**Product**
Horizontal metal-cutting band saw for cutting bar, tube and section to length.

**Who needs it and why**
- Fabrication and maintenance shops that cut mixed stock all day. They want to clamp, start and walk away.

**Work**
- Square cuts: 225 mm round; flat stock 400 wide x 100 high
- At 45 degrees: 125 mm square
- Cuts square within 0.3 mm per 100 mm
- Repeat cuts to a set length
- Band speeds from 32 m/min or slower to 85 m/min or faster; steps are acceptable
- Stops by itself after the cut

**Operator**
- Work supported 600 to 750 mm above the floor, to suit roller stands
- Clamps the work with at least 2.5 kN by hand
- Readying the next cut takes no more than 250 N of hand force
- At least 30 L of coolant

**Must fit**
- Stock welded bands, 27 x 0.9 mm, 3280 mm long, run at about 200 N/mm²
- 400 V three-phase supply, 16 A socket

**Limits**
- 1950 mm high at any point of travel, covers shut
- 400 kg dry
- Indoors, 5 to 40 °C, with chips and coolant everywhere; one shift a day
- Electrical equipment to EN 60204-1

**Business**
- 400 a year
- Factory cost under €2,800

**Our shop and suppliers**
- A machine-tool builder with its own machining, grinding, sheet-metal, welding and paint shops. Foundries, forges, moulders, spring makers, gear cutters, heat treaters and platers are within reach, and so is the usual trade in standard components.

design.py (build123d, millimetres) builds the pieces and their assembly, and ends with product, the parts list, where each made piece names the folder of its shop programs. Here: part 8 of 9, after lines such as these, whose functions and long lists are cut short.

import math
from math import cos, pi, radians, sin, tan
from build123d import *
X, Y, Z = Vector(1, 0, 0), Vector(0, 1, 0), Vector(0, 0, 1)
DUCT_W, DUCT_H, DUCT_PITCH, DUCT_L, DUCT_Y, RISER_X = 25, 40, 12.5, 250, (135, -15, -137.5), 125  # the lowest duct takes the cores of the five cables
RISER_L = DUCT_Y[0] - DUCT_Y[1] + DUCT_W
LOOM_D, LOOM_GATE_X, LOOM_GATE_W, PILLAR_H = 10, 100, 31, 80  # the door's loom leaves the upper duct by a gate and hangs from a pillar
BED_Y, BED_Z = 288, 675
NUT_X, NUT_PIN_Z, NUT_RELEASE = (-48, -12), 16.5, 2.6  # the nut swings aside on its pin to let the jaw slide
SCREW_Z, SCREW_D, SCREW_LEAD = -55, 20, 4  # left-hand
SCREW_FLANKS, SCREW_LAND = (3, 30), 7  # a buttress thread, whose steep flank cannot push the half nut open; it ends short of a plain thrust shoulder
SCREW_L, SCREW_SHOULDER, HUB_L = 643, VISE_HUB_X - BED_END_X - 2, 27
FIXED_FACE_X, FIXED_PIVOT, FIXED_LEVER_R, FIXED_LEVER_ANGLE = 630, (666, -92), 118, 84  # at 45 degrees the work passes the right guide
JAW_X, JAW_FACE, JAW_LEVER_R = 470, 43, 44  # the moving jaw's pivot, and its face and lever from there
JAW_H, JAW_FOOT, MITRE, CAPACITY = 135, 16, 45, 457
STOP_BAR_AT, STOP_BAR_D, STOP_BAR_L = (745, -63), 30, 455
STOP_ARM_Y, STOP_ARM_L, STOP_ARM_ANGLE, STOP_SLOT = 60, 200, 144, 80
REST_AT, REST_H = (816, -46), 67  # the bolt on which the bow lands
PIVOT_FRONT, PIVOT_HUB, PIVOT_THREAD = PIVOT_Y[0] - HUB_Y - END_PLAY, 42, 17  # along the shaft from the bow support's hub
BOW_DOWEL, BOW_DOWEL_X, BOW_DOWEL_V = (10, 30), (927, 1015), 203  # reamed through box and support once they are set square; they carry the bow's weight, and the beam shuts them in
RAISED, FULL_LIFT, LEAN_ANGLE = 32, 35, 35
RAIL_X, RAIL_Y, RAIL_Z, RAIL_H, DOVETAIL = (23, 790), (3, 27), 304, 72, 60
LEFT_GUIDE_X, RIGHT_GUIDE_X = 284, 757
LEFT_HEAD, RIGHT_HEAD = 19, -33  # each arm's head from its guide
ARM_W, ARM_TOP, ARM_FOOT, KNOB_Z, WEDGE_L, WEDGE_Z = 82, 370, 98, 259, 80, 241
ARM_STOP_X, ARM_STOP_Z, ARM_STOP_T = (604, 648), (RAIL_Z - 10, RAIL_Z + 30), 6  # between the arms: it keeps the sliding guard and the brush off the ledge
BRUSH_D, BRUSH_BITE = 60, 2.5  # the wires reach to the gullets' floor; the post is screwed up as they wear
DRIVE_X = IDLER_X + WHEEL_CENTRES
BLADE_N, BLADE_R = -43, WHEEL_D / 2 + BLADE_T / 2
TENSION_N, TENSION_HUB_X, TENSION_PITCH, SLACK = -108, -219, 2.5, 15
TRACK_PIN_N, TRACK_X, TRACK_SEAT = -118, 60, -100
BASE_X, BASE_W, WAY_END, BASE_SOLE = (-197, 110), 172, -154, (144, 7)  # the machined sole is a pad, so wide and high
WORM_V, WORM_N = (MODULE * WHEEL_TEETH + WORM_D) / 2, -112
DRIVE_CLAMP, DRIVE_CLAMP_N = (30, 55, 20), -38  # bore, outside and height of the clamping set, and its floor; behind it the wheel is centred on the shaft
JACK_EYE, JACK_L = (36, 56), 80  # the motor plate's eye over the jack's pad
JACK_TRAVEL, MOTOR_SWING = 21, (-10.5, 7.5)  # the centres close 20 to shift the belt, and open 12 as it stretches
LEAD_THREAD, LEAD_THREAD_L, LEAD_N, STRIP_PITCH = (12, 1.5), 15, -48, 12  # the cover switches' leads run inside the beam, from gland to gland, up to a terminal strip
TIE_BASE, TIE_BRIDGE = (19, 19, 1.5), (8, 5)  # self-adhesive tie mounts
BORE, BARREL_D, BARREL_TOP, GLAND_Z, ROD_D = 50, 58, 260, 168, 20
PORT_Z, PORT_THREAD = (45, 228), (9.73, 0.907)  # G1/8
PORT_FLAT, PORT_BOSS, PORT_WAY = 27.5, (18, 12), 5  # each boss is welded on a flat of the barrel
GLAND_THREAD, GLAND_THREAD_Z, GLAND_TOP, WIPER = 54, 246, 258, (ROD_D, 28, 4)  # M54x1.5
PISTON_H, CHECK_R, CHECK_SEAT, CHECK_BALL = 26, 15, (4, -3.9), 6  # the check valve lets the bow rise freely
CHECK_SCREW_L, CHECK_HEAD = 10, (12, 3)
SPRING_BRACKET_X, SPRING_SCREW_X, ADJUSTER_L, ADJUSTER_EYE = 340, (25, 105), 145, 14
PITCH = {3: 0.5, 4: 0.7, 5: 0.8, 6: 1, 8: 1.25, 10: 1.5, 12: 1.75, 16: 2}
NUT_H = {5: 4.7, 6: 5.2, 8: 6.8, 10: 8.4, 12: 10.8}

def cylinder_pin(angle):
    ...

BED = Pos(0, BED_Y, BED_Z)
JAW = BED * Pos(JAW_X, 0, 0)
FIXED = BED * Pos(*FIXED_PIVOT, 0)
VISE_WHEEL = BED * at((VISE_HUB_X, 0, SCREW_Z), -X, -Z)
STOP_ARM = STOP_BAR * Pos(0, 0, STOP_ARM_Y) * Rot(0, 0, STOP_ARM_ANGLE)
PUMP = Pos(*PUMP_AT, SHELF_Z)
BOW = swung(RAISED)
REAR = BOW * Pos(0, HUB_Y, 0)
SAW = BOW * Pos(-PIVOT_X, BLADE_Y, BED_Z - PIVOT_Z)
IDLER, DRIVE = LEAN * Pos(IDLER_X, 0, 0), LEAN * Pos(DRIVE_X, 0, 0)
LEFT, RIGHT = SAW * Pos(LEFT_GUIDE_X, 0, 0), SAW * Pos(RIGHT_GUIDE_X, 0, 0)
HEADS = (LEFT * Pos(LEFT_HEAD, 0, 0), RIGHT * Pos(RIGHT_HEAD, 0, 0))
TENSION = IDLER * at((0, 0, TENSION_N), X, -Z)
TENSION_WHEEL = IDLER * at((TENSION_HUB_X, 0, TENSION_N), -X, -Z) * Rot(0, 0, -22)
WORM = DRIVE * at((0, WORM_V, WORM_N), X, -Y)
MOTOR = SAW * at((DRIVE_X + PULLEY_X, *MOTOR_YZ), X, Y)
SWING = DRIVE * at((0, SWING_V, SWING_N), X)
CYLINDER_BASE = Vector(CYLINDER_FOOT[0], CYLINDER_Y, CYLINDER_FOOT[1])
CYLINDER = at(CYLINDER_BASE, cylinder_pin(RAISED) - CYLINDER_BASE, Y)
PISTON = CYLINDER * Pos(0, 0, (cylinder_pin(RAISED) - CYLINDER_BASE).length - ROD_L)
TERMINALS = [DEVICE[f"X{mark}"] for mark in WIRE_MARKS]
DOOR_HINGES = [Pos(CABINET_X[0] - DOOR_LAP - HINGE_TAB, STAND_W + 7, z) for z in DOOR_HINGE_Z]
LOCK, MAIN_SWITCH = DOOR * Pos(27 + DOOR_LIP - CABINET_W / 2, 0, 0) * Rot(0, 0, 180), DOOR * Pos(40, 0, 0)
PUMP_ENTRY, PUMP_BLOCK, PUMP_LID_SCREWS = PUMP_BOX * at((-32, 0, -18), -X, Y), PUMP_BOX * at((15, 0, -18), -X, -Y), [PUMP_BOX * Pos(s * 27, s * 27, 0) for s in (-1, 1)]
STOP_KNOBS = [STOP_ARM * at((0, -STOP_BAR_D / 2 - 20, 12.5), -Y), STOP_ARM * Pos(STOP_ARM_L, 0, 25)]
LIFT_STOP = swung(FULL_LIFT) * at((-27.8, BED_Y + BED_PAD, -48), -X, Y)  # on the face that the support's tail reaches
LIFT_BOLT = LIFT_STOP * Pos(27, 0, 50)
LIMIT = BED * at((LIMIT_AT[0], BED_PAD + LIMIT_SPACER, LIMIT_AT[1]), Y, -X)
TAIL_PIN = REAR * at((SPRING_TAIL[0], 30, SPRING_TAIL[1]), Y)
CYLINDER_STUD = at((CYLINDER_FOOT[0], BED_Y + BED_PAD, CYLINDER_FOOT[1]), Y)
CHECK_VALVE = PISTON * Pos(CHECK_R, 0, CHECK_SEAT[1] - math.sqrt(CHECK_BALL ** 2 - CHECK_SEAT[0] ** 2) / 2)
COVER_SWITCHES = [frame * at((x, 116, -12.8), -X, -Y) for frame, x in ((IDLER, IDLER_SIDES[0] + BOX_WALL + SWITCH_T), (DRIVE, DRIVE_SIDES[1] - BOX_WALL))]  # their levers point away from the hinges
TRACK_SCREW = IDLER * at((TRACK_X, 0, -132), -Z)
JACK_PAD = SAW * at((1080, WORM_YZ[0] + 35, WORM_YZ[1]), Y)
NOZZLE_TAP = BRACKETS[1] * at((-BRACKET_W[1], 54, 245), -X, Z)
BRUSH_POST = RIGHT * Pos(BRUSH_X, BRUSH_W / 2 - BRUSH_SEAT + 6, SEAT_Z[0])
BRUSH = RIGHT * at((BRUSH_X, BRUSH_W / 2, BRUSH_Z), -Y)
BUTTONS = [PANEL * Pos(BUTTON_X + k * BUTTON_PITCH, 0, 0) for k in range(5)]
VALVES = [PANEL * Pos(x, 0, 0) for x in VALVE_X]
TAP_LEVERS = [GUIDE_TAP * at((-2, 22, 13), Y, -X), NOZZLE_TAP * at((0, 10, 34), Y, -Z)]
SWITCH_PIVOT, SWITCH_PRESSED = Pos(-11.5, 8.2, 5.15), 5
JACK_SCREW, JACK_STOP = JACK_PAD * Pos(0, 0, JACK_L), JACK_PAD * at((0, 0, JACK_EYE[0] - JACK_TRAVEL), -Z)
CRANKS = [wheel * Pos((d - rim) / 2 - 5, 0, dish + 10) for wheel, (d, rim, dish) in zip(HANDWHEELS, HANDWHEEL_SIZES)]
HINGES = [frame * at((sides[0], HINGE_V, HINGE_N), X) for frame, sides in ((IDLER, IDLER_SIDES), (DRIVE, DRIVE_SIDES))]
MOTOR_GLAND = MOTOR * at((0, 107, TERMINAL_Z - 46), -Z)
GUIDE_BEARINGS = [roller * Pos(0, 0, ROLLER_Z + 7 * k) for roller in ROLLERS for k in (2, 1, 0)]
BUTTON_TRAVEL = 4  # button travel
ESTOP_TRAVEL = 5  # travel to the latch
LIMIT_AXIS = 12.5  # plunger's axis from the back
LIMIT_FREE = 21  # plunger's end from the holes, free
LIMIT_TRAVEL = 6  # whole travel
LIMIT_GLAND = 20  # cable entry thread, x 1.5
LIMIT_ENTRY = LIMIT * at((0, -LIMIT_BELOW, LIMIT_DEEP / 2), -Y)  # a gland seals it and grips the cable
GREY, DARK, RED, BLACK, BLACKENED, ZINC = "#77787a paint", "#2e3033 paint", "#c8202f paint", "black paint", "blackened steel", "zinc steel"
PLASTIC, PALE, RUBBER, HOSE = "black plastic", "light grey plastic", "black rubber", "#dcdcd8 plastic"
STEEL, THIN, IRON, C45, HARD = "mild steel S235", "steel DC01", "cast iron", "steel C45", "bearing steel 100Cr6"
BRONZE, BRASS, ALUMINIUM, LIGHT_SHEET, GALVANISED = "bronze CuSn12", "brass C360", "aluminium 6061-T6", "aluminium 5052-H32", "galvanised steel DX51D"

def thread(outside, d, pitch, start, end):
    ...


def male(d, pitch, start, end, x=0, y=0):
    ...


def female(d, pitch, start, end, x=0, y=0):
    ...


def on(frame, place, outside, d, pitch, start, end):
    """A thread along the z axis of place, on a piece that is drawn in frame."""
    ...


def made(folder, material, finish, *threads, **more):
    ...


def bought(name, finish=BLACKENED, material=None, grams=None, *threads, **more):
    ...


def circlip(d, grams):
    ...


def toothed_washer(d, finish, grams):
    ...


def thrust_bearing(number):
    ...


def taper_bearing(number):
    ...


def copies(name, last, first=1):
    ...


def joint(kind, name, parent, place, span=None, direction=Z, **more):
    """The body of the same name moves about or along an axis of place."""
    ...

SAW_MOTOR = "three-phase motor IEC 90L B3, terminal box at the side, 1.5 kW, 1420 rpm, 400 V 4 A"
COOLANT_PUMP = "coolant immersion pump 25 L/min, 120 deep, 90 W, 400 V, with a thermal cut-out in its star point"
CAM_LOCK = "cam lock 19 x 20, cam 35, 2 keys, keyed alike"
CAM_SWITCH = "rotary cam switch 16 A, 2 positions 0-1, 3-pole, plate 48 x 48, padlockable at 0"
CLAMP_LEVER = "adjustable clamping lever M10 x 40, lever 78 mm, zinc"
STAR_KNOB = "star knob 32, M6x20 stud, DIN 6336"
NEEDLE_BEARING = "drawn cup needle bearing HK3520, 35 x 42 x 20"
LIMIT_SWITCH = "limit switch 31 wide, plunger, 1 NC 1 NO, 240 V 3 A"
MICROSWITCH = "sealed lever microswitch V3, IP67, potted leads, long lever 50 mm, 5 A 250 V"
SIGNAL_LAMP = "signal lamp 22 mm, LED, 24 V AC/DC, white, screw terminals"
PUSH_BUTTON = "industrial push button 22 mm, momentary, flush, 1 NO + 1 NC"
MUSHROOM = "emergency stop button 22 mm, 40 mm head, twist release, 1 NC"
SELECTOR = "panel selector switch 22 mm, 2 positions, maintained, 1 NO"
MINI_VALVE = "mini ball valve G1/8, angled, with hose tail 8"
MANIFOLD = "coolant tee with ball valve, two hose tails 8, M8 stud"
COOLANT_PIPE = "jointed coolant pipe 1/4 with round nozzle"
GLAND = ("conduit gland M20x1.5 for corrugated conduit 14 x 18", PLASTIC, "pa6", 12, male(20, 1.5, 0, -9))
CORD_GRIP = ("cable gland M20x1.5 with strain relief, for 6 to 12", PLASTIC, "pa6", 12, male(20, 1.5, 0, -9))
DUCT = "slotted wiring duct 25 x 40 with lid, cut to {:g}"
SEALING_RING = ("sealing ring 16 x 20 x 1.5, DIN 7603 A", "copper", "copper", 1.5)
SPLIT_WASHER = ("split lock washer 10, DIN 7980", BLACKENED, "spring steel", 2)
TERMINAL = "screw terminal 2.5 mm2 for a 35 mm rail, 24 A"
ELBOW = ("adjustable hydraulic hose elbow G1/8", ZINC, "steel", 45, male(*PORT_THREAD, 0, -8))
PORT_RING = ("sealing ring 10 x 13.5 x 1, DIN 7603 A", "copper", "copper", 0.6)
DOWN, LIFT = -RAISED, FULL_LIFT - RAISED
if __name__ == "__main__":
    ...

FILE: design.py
    JACK_TURNS = [travel * 360 / PITCH[10] for travel in (JACK_EYE[1] + NUT_H[10] - JACK_L, JACK_TRAVEL)]
    SHUT, TURN = FIXED_FACE_X - JAW_X - JAW_FACE, 360 / SCREW_LEAD
    ARM_TRAVEL = (-188, ARM_STOP_X[0] - ARM_W / 2 - LEFT_GUIDE_X - LEFT_HEAD)
    RIGHT_TRAVEL = (ARM_STOP_X[1] + ARM_W / 2 - RIGHT_GUIDE_X - RIGHT_HEAD, 3)
    STOP_TRAVEL = (36 - STOP_ARM_Y, STOP_BAR_L - 29.25 - STOP_ARM_Y)
    STOP_SWING = (-80.8, 14.75)  # from the raised bow's brush hood down to the ledge
    reach = lambda angle: cylinder_pin(angle) - CYLINDER_BASE
    STROKE = [reach(angle).length - reach(RAISED).length for angle in (0, FULL_LIFT)]

    product = {
        "name": "Horizontal metal band saw",
        "yearly": 400,
        "pieces": {
            "Left end panel": made("left_end_panel", STEEL, GREY),
            "Right end panel": made("right_end_panel", STEEL, GREY),
            "Front panel": made("front_panel", STEEL, GREY),
            "Back panel": made("back_panel", STEEL, GREY),
            "Tank floor": made("tank_floor", STEEL, GREY),
            "Foot": made("foot", STEEL, GREY),
            "Deck": made("deck", STEEL, GREY),
            "Chip tray": made("chip_tray", STEEL, GREY),
            "Tray beam": made("tray_beam", STEEL, GREY),
            "Tank wall": made("tank_wall", STEEL, GREY),
            "Pump shelf": made("pump_shelf", STEEL, GREY),
            "Pedestal": made("pedestal", STEEL, GREY),
            "Pedestal tab": made("pedestal_tab", STEEL, GREY),
            "Anchor lug": made("anchor_lug", STEEL, GREY),
            "Drain boss": made("drain_boss", STEEL, GREY),
            "Drain plug": bought("screw plug M16x1.5, DIN 910", BLACKENED, "steel", 35, male(16, 1.5, 0, -10)),
            "Drain ring": bought(*SEALING_RING),
            "Level gauge": bought("oil level gauge 76 mm centres, M10", "aluminium", "aluminium", 113, *[male(10, 1.5, 0, -21, y=y) for y in (-38, 38)]),
            "Gauge nut": bought("ISO4032 M10"),
            "Coolant pump": bought(COOLANT_PUMP, BLACK, "cast iron and aluminium", 3775, thread(False, 26.44, 1.814, (70, 0, 29.22), (56, 0, 29.22)), on(PUMP, PUMP_ENTRY, False, 20, 1.5, 0, -9)),
            "Pump lid": bought(COOLANT_PUMP, BLACK, "aluminium", 25),
            "Pump hose tail": bought("hose tail G3/4 for hose 8", "brass", "brass", 70, male(26.44, 1.814, 0, -12)),
            "Hose clip": bought("one-ear hose clip 10", "steel", "stainless steel 304", 1),
            "Pump screw": bought("ISO4762 M6x16"),
            "Rear plate": made("rear_plate", THIN, GREY),
            "Rear plate screw": bought("ISO4762 M6x10"),
            "Rear plate nut": bought("CLINCH M6", ZINC),
            "Trough": made("trough", THIN, GREY),
            "Trough end": made("trough_end", THIN, GREY),
            "Sieve": made("sieve", THIN, GREY),
            "Strainer": bought("drain basket 49 x 40, slots 1", "steel", "stainless steel 304", 38),
            "Cabinet": made("cabinet", STEEL, GREY),
            "Cabinet end": made("cabinet_end", STEEL, GREY),
            "Standoff": bought("STANDOFF M6x10", ZINC),
            "Mounting plate": made("mounting_plate", GALVANISED, ZINC),
            "Mounting plate screw": bought("ISO4762 M6x10"),
            "DIN rail": bought("top-hat rail 35 x 7.5 x 245, EN 60715", ZINC, "steel", 85),
            "Short DIN rail": bought("top-hat rail 35 x 7.5 x 175, EN 60715", ZINC, "steel", 60),
            "DIN rail screw": bought("ISO7045 M4x6"),
            "Main breaker": bought("circuit breaker 3-pole D6 400 V", PALE, "pa6", 330),
            "Transformer breaker": bought("circuit breaker 2-pole C1 400 V", PALE, "pa6", 220),
            "Control breaker": bought("circuit breaker 1-pole C1 400 V", PALE, "pa6", 110),
            "Contactor": bought("contactor 3-pole 9 A, coil 24 V AC", PALE, "pa6", 240),
            "Overload relay": bought("thermal overload relay 3.5 to 4.8 A, 400 V", PALE, "pa6", 150),
            "Terminal": bought(TERMINAL, PALE, "pa6", 4),
            "Terminal bar": bought(TERMINAL, "brass", "brass", 4),
            "Rail end stop": bought("snap-on end stop for a 35 mm rail", PALE, "pa6", 7),
            "Transformer": bought("control transformer 400 / 24 V 50 VA", ZINC, "steel and copper", 1100),
            "Transformer screw": bought("ISO7045 M4x6"),
            "Earth bar": bought("earth terminal bar, 8 ways, on feet", "brass", "brass", 55),
            "Earth bar lock washer": bought("toothed lock washer 4.3, DIN 6798 A", ZINC, "spring steel", 0.2),
            "Earth bar screw": bought("ISO7045 M4x8"),
            "Duct": bought(DUCT.format(DUCT_L), PALE, "pvc", 32),
            "Duct lid": bought(DUCT.format(DUCT_L), PALE, "pvc", 13),
            "Riser duct": bought(DUCT.format(RISER_L), PALE, "pvc", 22),
            "Riser lid": bought(DUCT.format(RISER_L), PALE, "pvc", 9),
            "Duct screw": bought("ISO7045 M4x6"),
            "Earth stud": bought("weld stud M6 x 12, ISO 13918 PT, steel 4.8, copper plated", "copper", "mild steel", 3, male(6, 1, 1, 12)),
            "Earth lug": bought("ring terminal M6 for 1.5 mm2", ZINC, "copper", 1),
            "Earth lock washer": bought(*toothed_washer(6, ZINC, 0.4)),
            "Earth nut": bought("ISO4032 M6", ZINC),
            "Supply gland": bought(*CORD_GRIP),
            "Stand gland": bought(*GLAND),
            "Cable gland": bought(*CORD_GRIP),
            "Gland nut": bought("gland lock nut M20x1.5", PLASTIC, "pa6", 2, female(20, 1.5, 0, 6)),
            "Supply plug": bought("mains plug IEC 60309, 5 pins, 16 A 400 V", "red plastic", "pa6", 170),
            "Door": made("door", THIN, GREY),
            "Door seal": bought("self-adhesive EPDM foam door seal 10 x 6", RUBBER, "foam", 12),
            "Loom pillar": bought(f"hexagon spacer M4 x {PILLAR_H}, 10 across flats, male and female", ZINC, "steel", 53, male(4, PITCH[4], 0, -6), female(4, PITCH[4], PILLAR_H, PILLAR_H - 10)),
            "Tie lug": made("tie_lug", STEEL, GREY),
            "Door hinge pin": bought("weld-on hinge 14 x 60", GREY, "mild steel", 45),
            "Door hinge socket": bought("weld-on hinge 14 x 60", GREY, "mild steel", 22),
            "Lock barrel": bought(CAM_LOCK, "chrome", "zinc die-cast", 21, male(19, 1, 0, -20)),
            "Lock nut": bought(CAM_LOCK, ZINC, "steel", 3, female(19, 1, -2, -5)),
            "Lock cam": bought(CAM_LOCK, ZINC, "zinc die-cast", 26),
            "Main switch plate": bought(CAM_SWITCH, "yellow plastic", "abs", 9),
            "Main switch body": bought(CAM_SWITCH, PLASTIC, "pa6", 76, *[female(4, 0.7, -2, -14, x, y) for x in (-18, 18) for y in (-18, 18)]),
            "Main switch screw": bought("ISO7045 M4x12"),
            "Main switch knob": bought(CAM_SWITCH, "red plastic", "pa6", 8),
            "Bed": made("bed", IRON, GREY, on(BED, CYLINDER_STUD, False, 16, 2, 0, -27), female(10, 1.5, 0, -28, *REST_AT)),
            "Bed bolt": bought("ISO4017 M8x30"),
            "Bed washer": bought("ISO7089 M8"),
            "Bed nut": bought("ISO4032 M8"),
            "Mitre scale": made("mitre_scale", LIGHT_SHEET, "aluminium"),
            "Mitre scale screw": bought("ISO7045 M3x6"),
            "Nut carrier": made("nut_carrier", IRON, BLACKENED),
            "Vise nut pin": bought("spring pin 5 x 60, ISO 8752", BLACKENED, "spring steel", 6),
            "Vise nut plunger": bought("spring plunger M6 x 14, 15 N, acetal nose", BLACKENED, "steel", 2, male(6, 1, 1, 15)),
            "Vise nut": made("vise_nut", BRONZE, "bronze", thread(False, SCREW_D, SCREW_LEAD, *[(x, 0, 0) for x in NUT_X])),
            "Lead screw": made("lead_screw", C45, BLACKENED, male(SCREW_D, SCREW_LEAD, -SCREW_L, SCREW_SHOULDER - 2 * SCREW_LAND)),
            "Screw thrust washer": made("screw_thrust_washer", BRONZE, "bronze"),
            "Screw support": made("screw_support", IRON, GREY),
            "Screw support washer": bought("ISO7089 M8"),
            "Screw support bolt": bought("ISO4017 M8x30"),
            "Vise handwheel": made("vise_handwheel", IRON, "chrome", on(VISE_WHEEL, CRANKS[0], False, 8, 1.25, 0, -18)),
            "Vise handle": made("vise_handle", C45, "chrome", male(8, 1.25, -2, -12)),
            "Handwheel key": bought("parallel key 5 x 5 x 16, DIN 6885 A", "steel", C45, 3),
            "Handwheel set screw": bought("ISO4026 M6x8"),
            "Moving jaw": made("moving_jaw", IRON, GREY),
            "Fixed jaw": made("fixed_jaw", IRON, GREY),
            "Jaw bush": made("jaw_bush", C45, "steel"),
            "Jaw screw": bought("ISO4762 M12x35"),
            "Clamp washer": bought("ISO7089 M10"),
            "Clamp stud": bought(CLAMP_LEVER, BLACKENED, "mild steel", 48, male(10, 1.5, 0, -40)),
            "Clamp lever": bought(CLAMP_LEVER, BLACK, "zinc die casting", 101),
            "Mitre washer": bought("clamping washer 13 x 35 x 5, DIN 6340", BLACKENED, C45, 33),
            "Mitre bolt": bought("ISO4017 M12x45"),
            "Stop bracket": made("stop_bracket", IRON, GREY),
            "Stop bracket screw": bought("ISO4762 M8x30"),
            "Stop bar": made("stop_bar", C45, BLACKENED),
            "Stop bar set screw": bought("ISO4026 M8x10"),
            "Stop bar circlip": bought(*circlip(30, 3.3), flexible=True),
            "Stop arm": made("stop_arm", IRON, GREY),
            "Stop rod": made("stop_rod", C45, "steel"),
            "Stop knob": bought(STAR_KNOB, PLASTIC, "pa6", 9),
            "Stop knob stud": bought(STAR_KNOB, ZINC, "steel", 7, male(6, 1, 0, -20)),
            "Pivot bearing cup": bought(NEEDLE_BEARING, "steel", "steel", 24),
            "Pivot bearing needles": bought(NEEDLE_BEARING, "steel", HARD, 20),
            "Grease nipple": bought("grease nipple M6, DIN 71412 A, straight", ZINC, "steel", 3, male(6, 1, 0, -5.5)),
            "Pivot shaft": made("pivot_shaft", C45, BLACKENED, male(24, 1.5, PIVOT_FRONT - 2.5, PIVOT_FRONT - PIVOT_THREAD), male(24, 1.5, PIVOT_HUB + 1.5, PIVOT_HUB + PIVOT_THREAD)),
            "Pivot spacer": made("pivot_spacer", BRONZE, "bronze"),
            "Pivot washer": bought("plain washer M24, 25 x 48 x 4, JIS B 1256", BLACKENED, "steel", 41),
            "Pivot nut": bought("slotted round nut M24x1.5, 42 x 10", BLACKENED, C45, 68, female(24, 1.5, 0, 10)),
            "Bow support": made("bow_support", IRON, GREY, on(REAR, TAIL_PIN, False, 16, PITCH[16], 0, -26)),
            "Rest bolt": bought("ISO4017 M10x80"),
            "Rest nut": bought("ISO4032 M10"),
            "Lift stop": made("lift_stop", STEEL, GREY, on(LIFT_STOP, LIFT_BOLT, False, 10, 1.5, -12, -34)),
            "Lift stop screw": bought("ISO4762 M8x25"),
            "Lift bolt": bought("ISO4017 M10x50"),
            "Lift nut": bought("ISO4032 M10"),
            "Limit switch": bought(LIMIT_SWITCH, PLASTIC, "pa6", 90, on(LIMIT, LIMIT_ENTRY, False, LIMIT_GLAND, 1.5, 0, -9)),
            "Limit plunger": bought(LIMIT_SWITCH, "steel", "stainless steel", 8),
            "Switch spacer": made("switch_spacer", STEEL, GREY),
            "Limit switch screw": bought("ISO4762 M4x50"),
            "Switch striker": made("switch_striker", STEEL, GREY),
            "Striker screw": bought("ISO4762 M6x16"),
            "Trip block": made("trip_block", STEEL, BLACKENED),
            "Trip block bolt": bought("ISO4017 M8x20"),
            "Trip screw": bought("ISO4017 M8x40"),
            "Trip nut": bought("ISO4032 M8"),
            "Spring bracket": made("spring_bracket", IRON, GREY),
            "Spring bracket screw": bought("ISO4762 M12x30"),
            "Spring adjuster": made("spring_adjuster", C45, ZINC, male(12, PITCH[12], 20, ADJUSTER_L)),
            "Adjuster nut": bought("ISO4032 M12"),
            "Spring pin": made("spring_pin", C45, ZINC, male(16, PITCH[16], -3, -26)),
            "Balance spring": made("balance_spring", "spring steel", BLACKENED),
            "Spring cover": made("spring_cover", THIN, GREY),
            "Spring cover screw": bought("ISO4762 M6x12"),
            "Cylinder stud": made("cylinder_stud", C45, BLACKENED, male(16, 2, -3, -24)),
            "Stud washer": made("stud_washer", STEEL, BLACKENED),
            "Stud bolt": bought("ISO4017 M8x16"),
            "Cylinder foot": made("cylinder_foot", STEEL, BLACK),
            "Cylinder tube": made("cylinder_tube", STEEL, BLACK, female(GLAND_THREAD, 1.5, GLAND_THREAD_Z, BARREL_TOP)),
            "Conduit lug": made("tie_lug", STEEL, BLACK),
            "Cylinder gland": made("cylinder_gland", IRON, BLACKENED, male(GLAND_THREAD, 1.5, GLAND_THREAD_Z, GLAND_TOP)),
            "Gland seal": bought("ORING 46x2.5", RUBBER),
            "Rod seal": bought("ORING 19.5x2.5", RUBBER),
            "Rod wiper": bought("rod wiper 20 x 28 x 4, metal-cased NBR", RUBBER, "nitrile rubber", 3),
            "Fill plug": bought("socket pipe plug M8x1, DIN 906", BLACKENED, "steel", 2, male(8, 1, 0, -8)),
            "Port boss": made("port_boss", STEEL, BLACK, female(*PORT_THREAD, 0, PORT_BOSS[1])),
            "Cylinder port ring": bought(*PORT_RING),
            "Cylinder elbow": bought(*ELBOW),
            "Piston": made("piston", IRON, "steel", female(12, 1.75, 0, -19)),
            "Piston seal": bought("ORING 46x2.5", RUBBER),
            "Check ball": bought(f"BALL {CHECK_BALL}", "steel"),
            "Check spring": made("check_spring", "spring steel", "steel"),
            "Check screw": made("check_screw", BRASS, "brass", male(8, 1.25, 0, 2 - CHECK_SCREW_L)),
            "Piston rod": made("piston_rod", C45, "chrome", male(12, 1.75, -3, -18)),
            "Clevis pin": made("clevis_pin", C45, BLACKENED),
            "Cylinder bracket": made("cylinder_bracket", IRON, GREY),
            "Cylinder bracket washer": bought("ISO7089 M8"),
            "Cylinder bracket screw": bought("ISO4762 M8x25"),
            "Idler box": made("idler_box", IRON, GREY),
            "Drive box": made("drive_box", IRON, GREY),
            "Beam": made("beam", STEEL, GREY),
            "Beam lock washer": bought(*SPLIT_WASHER),
            "Beam screw": bought("ISO4762 M10x20"),
            "Beam plug": bought("tube plug 70 x 60", PLASTIC, "polyethylene", 15),
            "Bow screw plate": made("bow_screw_plate", STEEL, BLACKENED),
            "Bow screw": bought("ISO4762 M12x35"),
            "Bow dowel": bought("hardened dowel pin {} m6 x {}, ISO 8734".format(*BOW_DOWEL), "steel", HARD, 17),
            "Idler hinge strip": made("idler_hinge_strip", THIN, GREY),
            "Drive hinge strip": made("drive_hinge_strip", THIN, GREY),
            "Strip washer": bought("ISO7089 M6"),
            "Strip lock washer": bought(*toothed_washer(6, BLACKENED, 0.4)),
            "Strip screw": bought("ISO4762 M6x10"),
            "Idler hinge pin": made("idler_hinge_pin", STEEL, "steel"),
            "Drive hinge pin": made("drive_hinge_pin", STEEL, "steel"),
            "Idler cover": made("idler_cover", THIN, GREY),
            "Drive cover": made("drive_cover", THIN, GREY),
            "Cover handle": bought("bridge handle 120, counterbored for M6", PLASTIC, "pa6", 70),
            "Cover handle screw": bought("ISO4762 M6x35"),
            "Cover handle nut": bought("ISO4032 M6"),
            "Cover catch": made("cover_catch", "spring steel", BLACKENED, flexible=True),
            "Catch screw": bought("ISO7045 M4x8"),
            "Cover switch": bought(MICROSWITCH, PLASTIC, "pbt", 6),
            "Cover switch lever": bought(MICROSWITCH, "steel", "stainless steel 304", 1),
            "Cover switch screw": bought("ISO7045 M3x16"),
            "Brush hood": made("brush_hood", THIN, RED),
            "Brush hood screw": bought("ISO4762 M6x12"),
            "Brush hood lock washer": bought(*toothed_washer(6, BLACKENED, 0.4)),
            "Brush hood nut": bought("ISO4032 M6"),
            "Chip plate": made("chip_plate", THIN, BLACKENED),
            "Chip plate screw": bought("ISO4762 M6x8"),
            "Top guard": made("top_guard", THIN, GREY),
            "Top guard screw": bought("ISO4762 M6x10"),
            "Back guard": made("back_guard", THIN, RED),
            "Back guard screw": bought("ISO4762 M6x10"),
            "Slide base": made("slide_base", IRON, GREY, on(IDLER, TENSION, False, 20, TENSION_PITCH, BASE_X[0] + 1, WAY_END)),
            "Slide base screw": bought("ISO4762 M10x25"),
            "Keeper": made("keeper", STEEL, BLACKENED),
            "Keeper washer": bought("ISO7089 M10"),
            "Keeper screw": bought("ISO4762 M10x25"),
            "Tension slide": made("tension_slide", IRON, GREY),
            "Tension screw": made("tension_screw", C45, BLACKENED, male(20, TENSION_PITCH, 0, -66), male(16, 1.5, -152.6, -166)),
            "Tension handwheel": made("tension_handwheel", IRON, "chrome", on(TENSION_WHEEL, CRANKS[1], False, 8, 1.25, 0, -18)),
            "Tension handle": made("tension_handle", C45, "chrome", male(8, 1.25, -2, -12)),
            "Tension bearing seat": bought(thrust_bearing(51204), "steel", HARD, 31),
            "Tension bearing balls": bought(thrust_bearing(51204), "steel", HARD, 21),
            "Tension bearing washer": bought(thrust_bearing(51204), "steel", HARD, 31),
            "Pointer ring": made("pointer_ring", STEEL, ZINC),
            "Tension scale": made("tension_scale", LIGHT_SHEET, "aluminium"),
            "Disc spring": bought("disc spring 40 x 20.4 x 2.5, DIN 2093", BLACKENED, "spring steel", 18),
            "Spring collar": made("spring_collar", C45, BLACKENED, female(16, 1.5, 0, 14)),
            "Axle block": made("axle_block", C45, BLACKENED),
            "Tracking pin": made("tracking_pin", C45, BLACKENED),
            "Tracking screw": bought("ISO4017 M10x50"),
            "Tracking spring": made("tracking_spring", "spring steel", BLACKENED),
            "Idler axle": made("idler_axle", C45, "steel"),
            "Idler bearing inner": bought("BEARING 6205-2RS", "steel"),
            "Idler bearing outer": bought("BEARING 6205-2RS", "steel"),
            "Idler spacer": made("idler_spacer", STEEL, "steel"),
            "Idler wheel": made("idler_wheel", IRON, DARK),
            "Idler end washer": made("idler_end_washer", STEEL, BLACKENED),
            "Idler lock washer": bought(*SPLIT_WASHER),
            "Idler bolt": bought("ISO4017 M10x20"),
            "Drive wheel": made("drive_wheel", IRON, DARK),
            "Drive clamping set": bought("taper clamping set {} x {} x {}, for at least 500 N m".format(*DRIVE_CLAMP), BLACKENED, "steel", 290),
            "Blade": bought("bimetal band saw blade 3280 x 27 x 0.9, 4 teeth an inch", "steel", "spring steel", 590),
            "Gear case": made("gear_case", IRON, BLACK),
            "Gear case screw": bought("ISO4762 M12x30"),
            "Oil plug ring": bought(*SEALING_RING),
            "Sight glass": bought("oil sight glass M16x1.5", "aluminium", "aluminium", 12, male(16, 1.5, 0, -10)),
            "Breather plug": bought("breather plug M16x1.5", BLACKENED, "steel", 30, male(16, 1.5, 0, -10)),
            "Oil drain plug": bought("magnetic screw plug M16x1.5", ZINC, "steel", 30, male(16, 1.5, 0, -10)),
            "Output shaft": made("output_shaft", C45, "steel"),
            "Worm wheel": made("worm_wheel", BRONZE, "bronze"),
            "Worm wheel key": bought("parallel key 10 x 8 x 50, DIN 6885 B", "steel", C45, 31),
            "Output spacer": made("output_spacer", STEEL, "steel"),
            "Front bearing cup": bought(taper_bearing(30207), "steel", HARD, 106),
            "Front bearing cone": bought(taper_bearing(30207), "steel", HARD, 214),
            "Rear bearing cup": bought(taper_bearing(30206), "steel", HARD, 76),
            "Rear bearing cone": bought(taper_bearing(30206), "steel", HARD, 154),
            "Output cap": made("output_cap", IRON, BLACK),
            "Output cap seal": bought("ORING 101x2", RUBBER),
            "Output cap shim": made("output_cap_shim", THIN, "steel"),
            "Output cap screw": bought("ISO4762 M6x10"),
            "Output seal": bought("shaft seal 35 x 52 x 7, NBR", RUBBER, "nitrile rubber", 14),
            "Worm shaft": made("worm_shaft", "alloy steel 42CrMo4", "steel"),
            "Worm end bearing inner": bought("BEARING 6203", "steel"),
            "Worm end bearing outer": bought("BEARING 6203", "steel"),
            "Input bearing inner": bought("BEARING 6206", "steel"),
            "Input bearing outer": bought("BEARING 6206", "steel"),
            "Worm circlip": bought(*circlip(30, 3.3), flexible=True),
            "End cap gasket": made("end_cap_gasket", "card", "#5d7a5a plastic"),
            "Worm end cap": made("worm_end_cap", IRON, BLACK),
            "End cap screw": bought("ISO4762 M6x16"),
            "Input cover gasket": made("input_cover_gasket", "card", "#5d7a5a plastic"),
            "Input cover": made("input_cover", IRON, BLACK),
            "Input cover screw": bought("ISO4762 M6x20"),
            "Input seal": bought("shaft seal 25 x 40 x 7, NBR", RUBBER, "nitrile rubber", 9),
            "Worm pulley": made("worm_pulley", IRON, "steel"),
            "Worm pulley key": bought("parallel key 5 x 5 x 50, DIN 6885 A", "steel", C45, 10),
            "Motor pulley": made("motor_pulley", IRON, "steel"),
            "Pulley set screw": bought("ISO4026 M8x10"),
            "V-belt": bought("cogged raw-edge V-belt AX-800, 13 x 8", RUBBER, "rubber", 90),
            "Motor housing": bought(SAW_MOTOR, BLACK, "aluminium", 10000, on(MOTOR, MOTOR_GLAND, False, 20, 1.5, 0, -9)),
            "Motor lid": bought(SAW_MOTOR, BLACK, "aluminium", 200),
            "Motor cowl": bought(SAW_MOTOR, BLACK, "mild steel", 450),
            "Motor rating plate": bought(SAW_MOTOR, "aluminium", "aluminium", 5),
            "Motor shaft": bought(SAW_MOTOR, "steel", C45, 4350),
            "Motor gland": bought(*GLAND),
            "Motor stud": bought("stud M8x22, DIN 939", BLACKENED, "steel", 11, male(8, PITCH[8], 0, 10), male(8, PITCH[8], 14, 32)),
            "Motor washer": bought("ISO7089 M8"),
            "Motor nut": bought("ISO4032 M8"),
            "Motor plate": made("motor_plate", IRON, GREY, on(SAW * Pos(DRIVE_X, 0, 0), JACK_PAD, False, 10, 1.5, 36, 56)),
            "Swing shaft": made("swing_shaft", C45, BLACKENED),
            "Swing circlip": bought(*circlip(16, 1), flexible=True),
            "Belt jack screw": bought("ISO4017 M10x80"),
            "Belt jack nut": bought("ISO4032 M10"),
            "Belt jack stop nut": bought("self-locking nut M10 with nylon insert, DIN 985", ZINC, "steel", 11, female(10, PITCH[10], 0, 10)),
            "Belt guard back": made("belt_guard_back", THIN, BLACK),
            "Belt guard lap": made("belt_guard_lap", THIN, BLACK),
            "Belt guard band": made("belt_guard_band", THIN, BLACK),
            "Belt guard screw": bought("ISO4762 M6x12"),
            "Belt lid": made("belt_lid", THIN, BLACK),
            "Belt lid band": made("belt_lid_band", THIN, BLACK),
            "Belt lid washer": bought("ISO7089 M6"),
            "Belt lid screw": bought("ISO4017 M6x10"),
            "Belt lid nut": bought("hexagon weld nut M6, DIN 929", BLACK, STEEL, 3, female(6, 1, 0, NUT_H[6])),
            "Left rail bracket": made("left_rail_bracket", IRON, GREY),
            "Right rail bracket": made("right_rail_bracket", IRON, GREY),
            "Rail bracket washer": bought("ISO7089 M10"),
            "Rail bracket screw": bought("ISO4762 M10x30"),
            "Rail bracket pin": bought("spring pin 6 x 20, ISO 8752", BLACKENED, "spring steel", 3),
            "Guide rail": made("guide_rail", C45, "steel"),
            "Arm stop": made("arm_stop", STEEL, BLACKENED),
            "Arm stop screw": bought("ISO4762 M6x16"),
            "Rail screw": bought("ISO4762 M12x30"),
            "Rail set screw": bought("ISO4026 M8x20"),
            "Scale": made("scale", LIGHT_SHEET, "white paint"),
            "Scale lock washer": bought(*toothed_washer(3, ZINC, 0.06)),
            "Scale screw": bought("ISO7045 M3x6"),
            "Left guide arm": made("left_guide_arm", IRON, GREY),
            "Right guide arm": made("right_guide_arm", IRON, GREY),
            "Arm wedge": made("arm_wedge", STEEL, BLACKENED),
            "Arm knob washer": bought("ISO7089 M10"),
            "Arm knob": bought("lobed knob 63, M10x55 stud", PLASTIC, "pa6 on a steel stud", 95, male(10, 1.5, 0, -55)),
            "Left guide seat": made("left_guide_seat", STEEL, BLACKENED),
            "Right guide seat": made("right_guide_seat", STEEL, BLACKENED, on(RIGHT, BRUSH_POST, False, 8, 1.25, 0, 16)),
            "Seat washer": bought("ISO7089 M8"),
            "Seat screw": bought("ISO4762 M8x35"),
            "Guide plate": made("guide_plate", STEEL, BLACKENED),
            "Guide plate washer": bought("ISO7089 M5"),
            "Guide plate screw": bought("ISO4762 M5x16"),
            "Guide set screw": bought("ISO4026 M5x16"),
            "Guide set nut": bought("ISO4032 M5"),
            "Front roller shaft": made("front_roller_shaft", C45, "steel"),
            "Rear roller shaft": made("rear_roller_shaft", C45, "steel"),
            "Front roller screw": bought("ISO4762 M6x16"),
            "Rear roller screw": bought("ISO4026 M6x8"),
            "Guide bearing inner": bought("BEARING 609-2RS", "steel"),
            "Guide bearing outer": bought("BEARING 609-2RS", "steel"),
            "Roller circlip": bought(*circlip(9, 0.3), flexible=True),
            "Back bearing ring": bought(thrust_bearing(51202), "steel", HARD, 17),
            "Back bearing balls": bought(thrust_bearing(51202), "steel", HARD, 12),
            "Back bearing washer": bought(thrust_bearing(51202), "steel", HARD, 17),
            "Guide pad": made("guide_pad", C45, "steel"),
            "Carbide face": bought("carbide brazing blank 20 x 12 x 2, grade K20", "steel", "tungsten carbide", 7),
            "Pad screw": bought("ISO4762 M5x16"),
            "Sliding guard": made("sliding_guard", THIN, RED),
            "Sliding guard screw": bought("ISO4762 M6x12"),
            "Guide tap": bought(MINI_VALVE, "brass", "brass", 90, male(9.73, 0.907, 0, -6)),
            "P-clip": bought("nylon P-clip for 10 mm hose, M4", "white plastic", "pa6", 1),
            "P-clip screw": bought("ISO7045 M4x8"),
            "Guide tap lever": bought(MINI_VALVE, "red plastic", "pa6", 3),
            "Brush post": made("brush_post", STEEL, ZINC, male(8, 1.25, -10, 10)),
            "Brush post nut": bought("ISO4032 M8"),
            "Brush sleeve": made("brush_sleeve", STEEL, ZINC),

            "Brush": bought(f"wire wheel brush {BRUSH_D} x 12, bore 8", "steel", "steel wire", 70),
            "Brush screw": bought("shoulder screw 8 x 16, M6, ISO 7379", BLACKENED, "steel", 14, male(6, 1, 0, -11)),
            "Nozzle tap": bought(MANIFOLD, "brass", "brass", 130, male(8, 1.25, 0, -10), female(9.73, 0.907, 50, 41)),
            "Nozzle tap lever": bought(MANIFOLD, "red plastic", "pa6", 3),
            "Pipe connector": bought(COOLANT_PIPE, "orange plastic", "pom", 2, male(9.73, 0.907, 0, -7)),
            "Jointed hose": bought(COOLANT_PIPE, "#2a35b8 plastic", "pom", 25),
            "Nozzle": bought(COOLANT_PIPE, "orange plastic", "pom", 3),
            "Control box": made("control_box", THIN, GREY),
            "Control box end": made("control_box_end", THIN, GREY),
            "Control box screw": bought("ISO4762 M6x10"),
            "Control gland": bought(*GLAND),
            "Lead gland": bought("cable gland M12x1.5, long thread, with strain relief, for 3 to 6.5", PLASTIC, "pa6", 3, male(*LEAD_THREAD, 0, -LEAD_THREAD_L)),
            "Tie mount": bought("self-adhesive cable tie mount {} x {}".format(*TIE_BASE), "white plastic", "pa6", 1),
            "Hose grommet": bought("rubber grommet for an 18 mm hole, 18 x 13, 2 mm panel", RUBBER, "rubber", 2, flexible=True),
            "Terminal strip": bought("screw terminal strip, 4 ways at 12, 2.5 mm2", PALE, "pa6", 12),
            "Terminal strip screw": bought("ISO7045 M3x6"),
            "Control panel": made("control_panel", LIGHT_SHEET, "#dcdcdc paint"),
            "Panel screw": bought("ISO7045 M4x8"),
            "Panel nut": bought("CLINCH M4", ZINC),
            "Lamp body": bought(SIGNAL_LAMP, "chrome", "pa6", 11, male(22, 1.5, 0, -27)),
            "Lamp lens": bought(SIGNAL_LAMP, "white plastic", "pc", 4),
            "Lamp nut": bought(SIGNAL_LAMP, PLASTIC, "pa6", 2, female(22, 1.5, -2, -7)),
            "Button barrel": bought(PUSH_BUTTON, "chrome", "pa66", 12, male(22, 1.5, -1, -14)),
            "Button nut": bought(PUSH_BUTTON, PALE, "pa66", 3, female(22, 1.5, -2, -7)),
            "Button contacts": bought(PUSH_BUTTON, PALE, "pa66", 30),
            "Start button": bought(PUSH_BUTTON, "green plastic", "pc", 2.5),
            "Stop button": bought(PUSH_BUTTON, "red plastic", "pc", 2.5),
            "Emergency stop body": bought(MUSHROOM, "yellow plastic", "pa6", 14, male(22, 1.5, -0.5, -13)),
            "Emergency stop nut": bought(MUSHROOM, PALE, "pa6", 4, female(22, 1.5, -2, -8)),
            "Emergency stop contacts": bought(MUSHROOM, PALE, "pa6", 17),
            "Emergency stop head": bought(MUSHROOM, "red plastic", "pa6", 14),
            "Selector head": bought(SELECTOR, "chrome", "pa6", 12, male(22, 1.5, -2, -16)),
            "Selector nut": bought(SELECTOR, PALE, "pa6", 2.5, female(22, 1.5, -2, -7)),
            "Selector contacts": bought(SELECTOR, PALE, "pa6", 20),
            "Selector handle": bought(SELECTOR, PLASTIC, "pa6", 7),
            "Valve block": made("valve_block", ALUMINIUM, "aluminium", *[on(VALVES[0], valve, False, 16, 1.5, -2, -11.5) for valve in VALVES]),
            "Feed bonnet": made("feed_bonnet", BRASS, "brass", male(16, 1.5, -2.5, -10.5), female(8, 1, 5, -13)),
            "Hold bonnet": made("hold_bonnet", BRASS, "brass", male(16, 1.5, -2.5, -10.5)),
            "Feed needle": made("feed_needle", C45, "steel", male(8, 1, 5, -14)),
            "Hold plug": made("hold_plug", C45, "steel"),
            "Needle seal": bought("ORING 7.5x1.5", RUBBER),
            "Hold plug seal": bought("ORING 9.5x1.5", RUBBER),
            "Hold stop pin": bought("spring pin 3 x 10, ISO 8752", BLACKENED, "spring steel", 0.3),
            "Valve knob": made("valve_knob", ALUMINIUM, "aluminium"),
            "Knob set screw": bought("ISO4026 M4x10"),
            "Valve port ring": bought(*PORT_RING),
            "Valve elbow": bought(*ELBOW),
        },
        "bodies": {
            "frame": ["Bed-1"],
            "bow": [
                "Gland nut-6", *copies("Hose clip", 3, 2), "Pivot shaft-1", "Pivot spacer-1", *copies("Pivot washer", 2), *copies("Pivot nut", 2), "Bow support-1", "Switch striker-1",
                *copies("Striker screw", 2), "Trip block-1", *copies("Trip block bolt", 2), "Trip screw-1", "Trip nut-1",
                "Spring pin-1", "Clevis pin-1", "Cylinder bracket-1", *copies("Cylinder bracket screw", 3), "Idler box-1", "Drive box-1",
                "Beam-1", *copies("Beam screw", 6), *copies("Beam plug", 2), "Bow screw plate-1", *copies("Bow screw", 2), "Idler hinge strip-1",
                "Drive hinge strip-1", *copies("Strip washer", 12), *copies("Strip lock washer", 12), *copies("Strip screw", 12), "Idler hinge pin-1", "Drive hinge pin-1", *copies("Cover catch", 2),
                *copies("Catch screw", 4), *copies("Cover switch", 2), *copies("Cover switch screw", 4), "Chip plate-1", "Chip plate screw-1", "Top guard-1",
                *copies("Top guard screw", 2), "Back guard-1", *copies("Back guard screw", 4), "Slide base-1", *copies("Slide base screw", 6), *copies("Keeper", 2),
                *copies("Keeper screw", 4), "Blade-1", "Gear case-1", *copies("Gear case screw", 3), "Sight glass-1", "Breather plug-1",
                "Oil drain plug-1", *copies("Oil plug ring", 3), "Output cap seal-1", "Output cap shim-1", "End cap gasket-1", "Input cover gasket-1", *copies("Belt lid nut", 2),
                *copies("Rail bracket washer", 4), *copies("Keeper washer", 4), *copies("Cylinder bracket washer", 3), *copies("Belt lid washer", 2), *copies("Beam lock washer", 6),
                *copies("Rail bracket pin", 4), *copies("Lead gland", 4), *copies("Tie mount", 3), *copies("Hose grommet", 2), "Terminal strip-1",
                *copies("Terminal strip screw", 2), "Earth stud-3", "Earth lug-3", "Earth lock washer-3", "Earth nut-3", "Front bearing cup-1",
                "Rear bearing cup-1", "Output cap-1", *copies("Output cap screw", 4), "Output seal-1", "Worm end bearing outer-1", "Input bearing outer-1",
                "Worm end cap-1", *copies("End cap screw", 4), "Input cover-1", *copies("Input cover screw", 2), "Input seal-1", "V-belt-1", "Swing shaft-1",
                *copies("Swing circlip", 2), "Belt guard back-1", "Belt guard lap-1", "Belt guard band-1", *copies("Belt guard screw", 3), "Belt lid-1", "Belt lid band-1",
                *copies("Belt lid screw", 2), "Left rail bracket-1", "Right rail bracket-1", *copies("Rail bracket screw", 4), "Guide rail-1",
                "Arm stop-1", *copies("Arm stop screw", 2), *copies("Bow dowel", 2),
                *copies("Rail screw", 2), *copies("Rail set screw", 4), "Scale-1", *copies("Scale lock washer", 2), *copies("Scale screw", 2),
                "Nozzle tap-1", "Pipe connector-1", "Control box-1", *copies("Control box end", 2), *copies("Control box screw", 2),
                "Control gland-1", "Control panel-1", *copies("Panel screw", 6), *copies("Panel nut", 6), "Lamp body-1", "Lamp lens-1", "Lamp nut-1", *copies("Button barrel", 2),
                *copies("Button nut", 2), *copies("Button contacts", 2), "Emergency stop body-1", "Emergency stop nut-1", "Emergency stop contacts-1",
                "Selector head-1", "Selector nut-1", "Selector contacts-1", "Valve block-1", "Hold stop pin-1", "Feed bonnet-1", "Hold bonnet-1", *copies("Valve port ring", 2), *copies("Valve elbow", 2),
            ],
            "door": [
                "Door-1", *copies("Door hinge socket", 2), "Lock barrel-1", "Lock nut-1", "Main switch plate-1", "Main switch body-1", *copies("Main switch screw", 4),
                *copies("Tie lug", 3), "Earth stud-2", "Earth lug-2", "Earth lock washer-2", "Earth nut-2",
            ],
            "lock": ["Lock cam-1"],
            "main switch": ["Main switch knob-1"],
            "vise": ["Nut carrier-1", "Vise nut-1", "Vise nut pin-1", "Vise nut plunger-1", "Jaw bush-1", "Jaw screw-1", "Clamp washer-1", "Clamp stud-1", "Clamp lever-1"],
            "vise wheel": ["Lead screw-1", "Vise handwheel-1", "Vise handle-1", "Handwheel key-1", "Handwheel set screw-1"],
            "tension wheel": [
                "Handwheel key-2", "Handwheel set screw-2", "Tension screw-1", "Tension handwheel-1", "Tension handle-1", "Tension bearing washer-1", "Pointer ring-1",
                *copies("Disc spring", 13), "Spring collar-1",
            ],
            "moving jaw": ["Moving jaw-1"],
            "fixed jaw": ["Fixed jaw-1"],
            "length stop": ["Stop arm-1", "Stop knob-1", "Stop knob stud-1"],
            "stop rod": ["Stop rod-1", "Stop knob-2", "Stop knob stud-2"],
            "limit plunger": ["Limit plunger-1"],
            "cylinder": ["Cylinder foot-1", "Cylinder tube-1", *copies("Conduit lug", 2), "Cylinder gland-1", "Gland seal-1", "Rod seal-1", "Rod wiper-1", "Fill plug-1", *copies("Port boss", 2), *copies("Cylinder port ring", 2), *copies("Cylinder elbow", 2)],
            "piston": ["Piston-1", "Piston seal-1", "Piston rod-1", "Check spring-1", "Check screw-1"],
            "check ball": ["Check ball-1"],
            "idler cover": ["Idler cover-1", "Cover handle-1", *copies("Cover handle screw", 2), *copies("Cover handle nut", 2)],
            "drive cover": [
                "Drive cover-1", "Cover handle-2", *copies("Cover handle screw", 4, 3), *copies("Cover handle nut", 4, 3),
                "Brush hood-1", *copies("Brush hood screw", 2), *copies("Brush hood lock washer", 2), *copies("Brush hood nut", 2),
            ],
            "idler cover switch": ["Cover switch lever-1"],
            "drive cover switch": ["Cover switch lever-2"],
            "tension": ["Tension slide-1", "Tension scale-1", "Tension bearing seat-1", "Tension bearing balls-1", "Tracking pin-1", "Tracking spring-1"],
            "tracking screw": ["Tracking screw-1"],
            "tracking": ["Axle block-1", "Idler axle-1", *copies("Idler bearing inner", 2), "Idler spacer-1", "Idler end washer-1", "Idler lock washer-1", "Idler bolt-1"],
            "idler wheel": [*copies("Idler bearing outer", 2), "Idler wheel-1"],
            "drive wheel": [
                "Drive wheel-1", "Drive clamping set-1", "Output shaft-1", "Worm wheel-1", "Worm wheel key-1",
                "Output spacer-1", "Front bearing cone-1", "Rear bearing cone-1",
            ],
            "worm": ["Worm shaft-1", "Worm end bearing inner-1", "Input bearing inner-1", "Worm circlip-1", "Worm pulley-1", "Worm pulley key-1", "Pulley set screw-1"],
            "motor": ["Motor pulley-1", "Pulley set screw-2", "Motor shaft-1"],
            "motor swing": ["Motor housing-1", "Motor lid-1", "Motor cowl-1", "Motor rating plate-1", "Motor gland-1", *copies("Motor stud", 4), *copies("Motor washer", 4), *copies("Motor nut", 4), "Motor plate-1", "Belt jack nut-1"],
            "belt jack": ["Belt jack screw-1", "Belt jack stop nut-1"],
            "guide arm": [
                "Left guide arm-1", "Arm wedge-1", "Arm knob-1", "Left guide seat-1", "Seat screw-1", "Guide plate-1", *copies("Guide plate screw", 4),
                "Seat washer-1", "Arm knob washer-1", *copies("Guide plate washer", 4),
                "Front roller shaft-1", "Rear roller shaft-1", "Front roller screw-1", "Rear roller screw-1", *copies("Guide bearing inner", 6), *copies("Guide set screw", 2), *copies("Guide set nut", 2),
                *copies("Roller circlip", 2), "Back bearing ring-1", "Back bearing balls-1", "Back bearing washer-1", *copies("Guide pad", 2), *copies("Carbide face", 2), *copies("Pad screw", 2),
                "Sliding guard-1", "Sliding guard screw-1", "Guide tap-1", "Hose clip-4", "P-clip-1", "P-clip screw-1",
            ],
            "guide tap": ["Guide tap lever-1"],
            "right guide arm": [
                "Right guide arm-1", "Arm wedge-2", "Arm knob-2", "Right guide seat-1", "Seat screw-2", "Guide plate-2", *copies("Guide plate screw", 8, 5),
                "Seat washer-2", "Arm knob washer-2", *copies("Guide plate washer", 8, 5),
                "Front roller shaft-2", "Rear roller shaft-2", "Front roller screw-2", "Rear roller screw-2", *copies("Guide bearing inner", 12, 7), *copies("Guide set screw", 4, 3), *copies("Guide set nut", 4, 3),
                *copies("Roller circlip", 4, 3), "Back bearing ring-2", "Back bearing balls-2", "Back bearing washer-2", *copies("Guide pad", 4, 3), *copies("Carbide face", 4, 3),
                *copies("Pad screw", 4, 3), "Brush post-1", "Brush post nut-1", "Brush sleeve-1", "Brush screw-1",
            ],
            "brush": ["Brush-1"],
            "nozzle tap": ["Nozzle tap lever-1"],
            "coolant pipe": ["Jointed hose-1", "Nozzle-1"],
            "start": ["Start button-1"],
            "stop": ["Stop button-1"],
            "emergency stop": ["Emergency stop head-1"],
            "pump selector": ["Selector handle-1"],
            "feed knob": ["Feed needle-1", "Needle seal-1", "Valve knob-1", "Knob set screw-1"],
            "hold knob": ["Hold plug-1", "Hold plug seal-1", "Valve knob-2", "Knob set screw-2"],
            **{f"roller {k + 1}": [copy] for k, copy in enumerate(copies("Guide bearing outer", 12))},
        },
        "joins": [
            *[[copy, "Tank floor-1", "weld"] for copy in ("Left end panel-1", "Right end panel-1", "Front panel-1", "Back panel-1", "Tank wall-1")],
            *[[copy, "Left end panel-1", "weld"] for copy in ("Foot-1", "Tray beam-1", "Deck-1", "Chip tray-1", "Drain boss-1", "Front panel-1", "Back panel-1", *copies("Anchor lug", 2))],
            *[[copy, "Right end panel-1", "weld"] for copy in ("Foot-2", "Tray beam-1", "Deck-1", "Chip tray-1", "Pump shelf-1", "Front panel-1", "Back panel-1", *copies("Anchor lug", 4, 3))],
            *[[copy, "Back panel-1", "weld"] for copy in ("Cabinet-1", "Chip tray-1", "Tank wall-1", "Drain boss-2", *copies("Door hinge pin", 2))],
            *[[copy, "Chip tray-1", "weld"] for copy in ("Deck-1", *copies("Pedestal", 2))],
            *[[copy, f"Pedestal-{k // 2 + 1}", "weld"] for k, copy in enumerate(copies("Pedestal tab", 4))],
            *[[copy, "Door-1", "weld"] for copy in copies("Door hinge socket", 2)],
            *[[copy, "Trough-1", "weld"] for copy in copies("Trough end", 2) + copies("Sieve", 2)],
            ["Trough-1", "Deck-1", "rests"],
            ["Strainer-1", "Trough-1", "rests"],
            *[[copy, "Nozzle tap-1", "clamp"] for copy in copies("Hose clip", 3, 2)],  # each clip squeezes its hose onto the tap's tail
            ["Hose clip-4", "Guide tap-1", "clamp"],
            *[[copy, "Tank wall-1", "weld"] for copy in ("Left end panel-1", "Pump shelf-1")],  # every seam of the tank is welded from end to end, and tried with water before painting
            *[[end, copy, "weld"] for end in copies("Cabinet end", 2) for copy in ("Cabinet-1", "Back panel-1")],
            ["Earth stud-1", "Cabinet-1", "weld"],
            ["Earth stud-2", "Door-1", "weld"],
            ["Door seal-1", "Back panel-1", "glue"],
            *[[copy, sheet, "weld"] for copy, sheet in zip(copies("Tie lug", 10), ("Door-1", "Door-1", "Door-1", "Cabinet-1", "Cabinet-1", "Chip tray-1", "Chip tray-1", "Back panel-1", "Rear plate-1", "Cabinet-1"))],
            ["Hose grommet-3", "Rear plate-1", "snap"],
            *[[copy, "Back panel-1", "press"] for copy in copies("Rear plate nut", 4)],
            *[[copy, "Cabinet-1", "press"] for copy in copies("Standoff", 4)],
            *[[copy, "Control box-1", "press"] for copy in copies("Panel nut", 6)],
            *[[copy, "DIN rail-1", "snap"] for copy in ("Main breaker-1", "Transformer breaker-1", "Control breaker-1", *copies("Contactor", 2))],
            *[[copy, "Short DIN rail-1", "snap"] for copy in ("Overload relay-1", *copies("Terminal", len(TERMINALS)), *copies("Rail end stop", 2))],
            *[[copy, "Bed-1", "press"] for copy in copies("Pivot bearing cup", 2)],
            *[[copy, "Beam-1", "press"] for copy in copies("Beam plug", 2)],
            ["Vise nut pin-1", "Nut carrier-1", "press"],
            *[[copy, "Drive box-1", "press"] for copy in copies("Bow dowel", 2)],
            ["Hold stop pin-1", "Valve block-1", "press"],
            *[[copy, "Cylinder tube-1", "weld"] for copy in ("Cylinder foot-1", *copies("Port boss", 2))],
            ["Rod wiper-1", "Cylinder gland-1", "press"],
            ["Clevis pin-1", "Cylinder bracket-1", "press"],
            ["Idler hinge pin-1", "Idler hinge strip-1", "crimp"],
            ["Drive hinge pin-1", "Drive hinge strip-1", "crimp"],
            ["Tracking pin-1", "Tension slide-1", "press"],
            ["Tension scale-1", "Tension slide-1", "glue"],
            ["Idler axle-1", "Axle block-1", "press"],
            *[[copy, "Idler wheel-1", "press"] for copy in copies("Idler bearing outer", 2)],
            *[[copy, "Output shaft-1", "press"] for copy in ("Front bearing cone-1", "Rear bearing cone-1")],
            *[["Drive clamping set-1", copy, "press"] for copy in ("Output shaft-1", "Drive wheel-1")],
            *[[copy, "Output cap-1", "press"] for copy in ("Front bearing cup-1", "Output seal-1")],
            *[[copy, "Gear case-1", "press"] for copy in ("Rear bearing cup-1", "Input bearing outer-1")],
            *[[copy, "Worm shaft-1", "press"] for copy in ("Worm end bearing inner-1", "Input bearing inner-1")],
            ["Input seal-1", "Input cover-1", "press"],
            *[[copy, "Belt guard back-1", "weld"] for copy in ("Belt guard band-1", "Belt guard lap-1")],
            ["Belt lid band-1", "Belt lid-1", "weld"],
            *[[copy, "Belt guard band-1", "weld"] for copy in copies("Belt lid nut", 2)],
            *[[copy, ("Idler box-1", "Drive box-1")[k // 2], "press"] for k, copy in enumerate(copies("Rail bracket pin", 4))],
            *[[face, pad, "braze"] for face, pad in zip(copies("Carbide face", 4), copies("Guide pad", 4))],
            *[[copy, "Control box-1", "snap"] for copy in copies("Hose grommet", 2)],
            *[[copy, sheet, "glue"] for copy, sheet in zip(copies("Tie mount", 3), ("Control box-1", "Control panel-1", "Control panel-1"))],
            *[[copy, "Cylinder tube-1", "weld"] for copy in copies("Conduit lug", 2)],
            ["Earth stud-3", "Control box-1", "weld"],
            ["Nozzle-1", "Jointed hose-1", "press"],
            *[[copy, "Control box-1", "weld"] for copy in copies("Control box end", 2)],
            *[[copy, "Swing shaft-1", "snap"] for copy in copies("Swing circlip", 2)],
        ],
        "joints": [
            joint("hinge", "bow", "frame", BOW * Pos(0, BED_Y, 0), (DOWN, LIFT), Y, holds_by="load"),  # it is lifted by hand and sinks by its weight; the oil under the piston holds it
            joint("hinge", "cylinder", "frame", CYLINDER, None, X),
            joint("slide", "piston", "cylinder", PISTON, STROKE),
            joint("slide", "check ball", "piston", CHECK_VALVE, (0, 2), -Z),
            joint("hinge", "drive wheel", "bow", DRIVE * Pos(0, 0, WORM_N)),
            joint("hinge", "worm", "bow", WORM),
            joint("hinge", "motor swing", "bow", SWING * Pos(0, 0, 140), MOTOR_SWING),
            joint("screw", "belt jack", "motor swing", JACK_SCREW, JACK_TURNS, pitch=PITCH[10]),
            joint("hinge", "motor", "motor swing", MOTOR),
            joint("slide", "tension", "bow", TENSION, (0, SLACK)),
            joint("hinge", "tension wheel", "tension", TENSION_WHEEL, (0, SLACK * 360 / TENSION_PITCH)),
            joint("hinge", "tracking", "tension", IDLER * Pos(0, 0, TRACK_PIN_N), (-1, 1), Y),
            joint("screw", "tracking screw", "tension", TRACK_SCREW, (-180, 180), pitch=PITCH[10]),
            joint("hinge", "idler wheel", "tracking", IDLER * Pos(0, 0, BLADE_N)),
            joint("slide", "vise", "frame", JAW, (SHUT - CAPACITY, SHUT), X),
            joint("hinge", "vise wheel", "frame", VISE_WHEEL, (-SHUT * TURN, (CAPACITY - SHUT) * TURN)),
            joint("hinge", "moving jaw", "vise", JAW, (0, MITRE), holds_by=["Clamp washer-1", "Moving jaw-1"]),
            joint("hinge", "fixed jaw", "frame", FIXED, (0, MITRE), holds_by=["Mitre washer-1", "Fixed jaw-1"], after={"vise wheel": 200 * TURN}),
            joint("turn-slide", "length stop", "frame", STOP_ARM, range={"slide": STOP_TRAVEL, "turn": STOP_SWING}, holds_by=["Stop knob stud-1", "Stop bar-1"]),
            joint("slide", "stop rod", "length stop", STOP_KNOBS[1], (-STOP_SLOT - 1, 1), X, holds_by=["Stop rod-1", "Stop arm-1"], after={"length stop.slide": 40}),
            joint("slide", "guide arm", "bow", HEADS[0] * Pos(0, RAIL_Y[0], RAIL_Z), ARM_TRAVEL, X, holds_by=["Arm wedge-1", "Guide rail-1"], after={"coolant pipe": 75}),
            joint("slide", "right guide arm", "bow", HEADS[1] * Pos(0, RAIL_Y[0], RAIL_Z), RIGHT_TRAVEL, X, holds_by=["Arm wedge-2", "Guide rail-1"], after={"coolant pipe": 75}),
            joint("hinge", "coolant pipe", "bow", NOZZLE_TAP * Pos(0, 0, 56), (-62, 109), -Z, holds_by=["Jointed hose-1", "Pipe connector-1"]),
            *[joint("hinge", f"roller {k + 1}", "guide arm" if k < 6 else "right guide arm", place) for k, place in enumerate(GUIDE_BEARINGS)],
            joint("hinge", "brush", "right guide arm", BRUSH),
            joint("hinge", "idler cover", "bow", HINGES[0], (0, 165), -Z, holds_by="hand"),
            joint("hinge", "drive cover", "bow", HINGES[1], (0, 165), -Z, holds_by="hand"),
            *[joint("hinge", f"{side} cover switch", "bow", switch * SWITCH_PIVOT, (-1.5, SWITCH_PRESSED)) for side, switch in zip(("idler", "drive"), COVER_SWITCHES)],
            joint("hinge", "guide tap", "guide arm", TAP_LEVERS[0], (0, 90)),
            joint("hinge", "nozzle tap", "bow", TAP_LEVERS[1], (0, 90)),
            joint("screw", "feed knob", "bow", VALVES[0], (0, 1080), pitch=1),
            joint("hinge", "hold knob", "bow", VALVES[1], (0, 90)),
            joint("slide", "start", "bow", BUTTONS[1], (0, BUTTON_TRAVEL), -Z),
            joint("slide", "stop", "bow", BUTTONS[2], (0, BUTTON_TRAVEL), -Z),
            joint("slide", "emergency stop", "bow", BUTTONS[3], (0, ESTOP_TRAVEL), -Z),
            joint("hinge", "pump selector", "bow", BUTTONS[4], (-90, 0)),
            joint("slide", "limit plunger", "frame", LIMIT * Pos(0, LIMIT_FREE, LIMIT_AXIS), (0, LIMIT_TRAVEL), -Y),
            joint("hinge", "door", "frame", DOOR_HINGES[0], (0, 120), after={"lock": 90}, lifts_off=True),
            joint("hinge", "lock", "door", LOCK, (0, 90)),
            joint("hinge", "main switch", "door", MAIN_SWITCH, (0, 60), -Z),
        ],
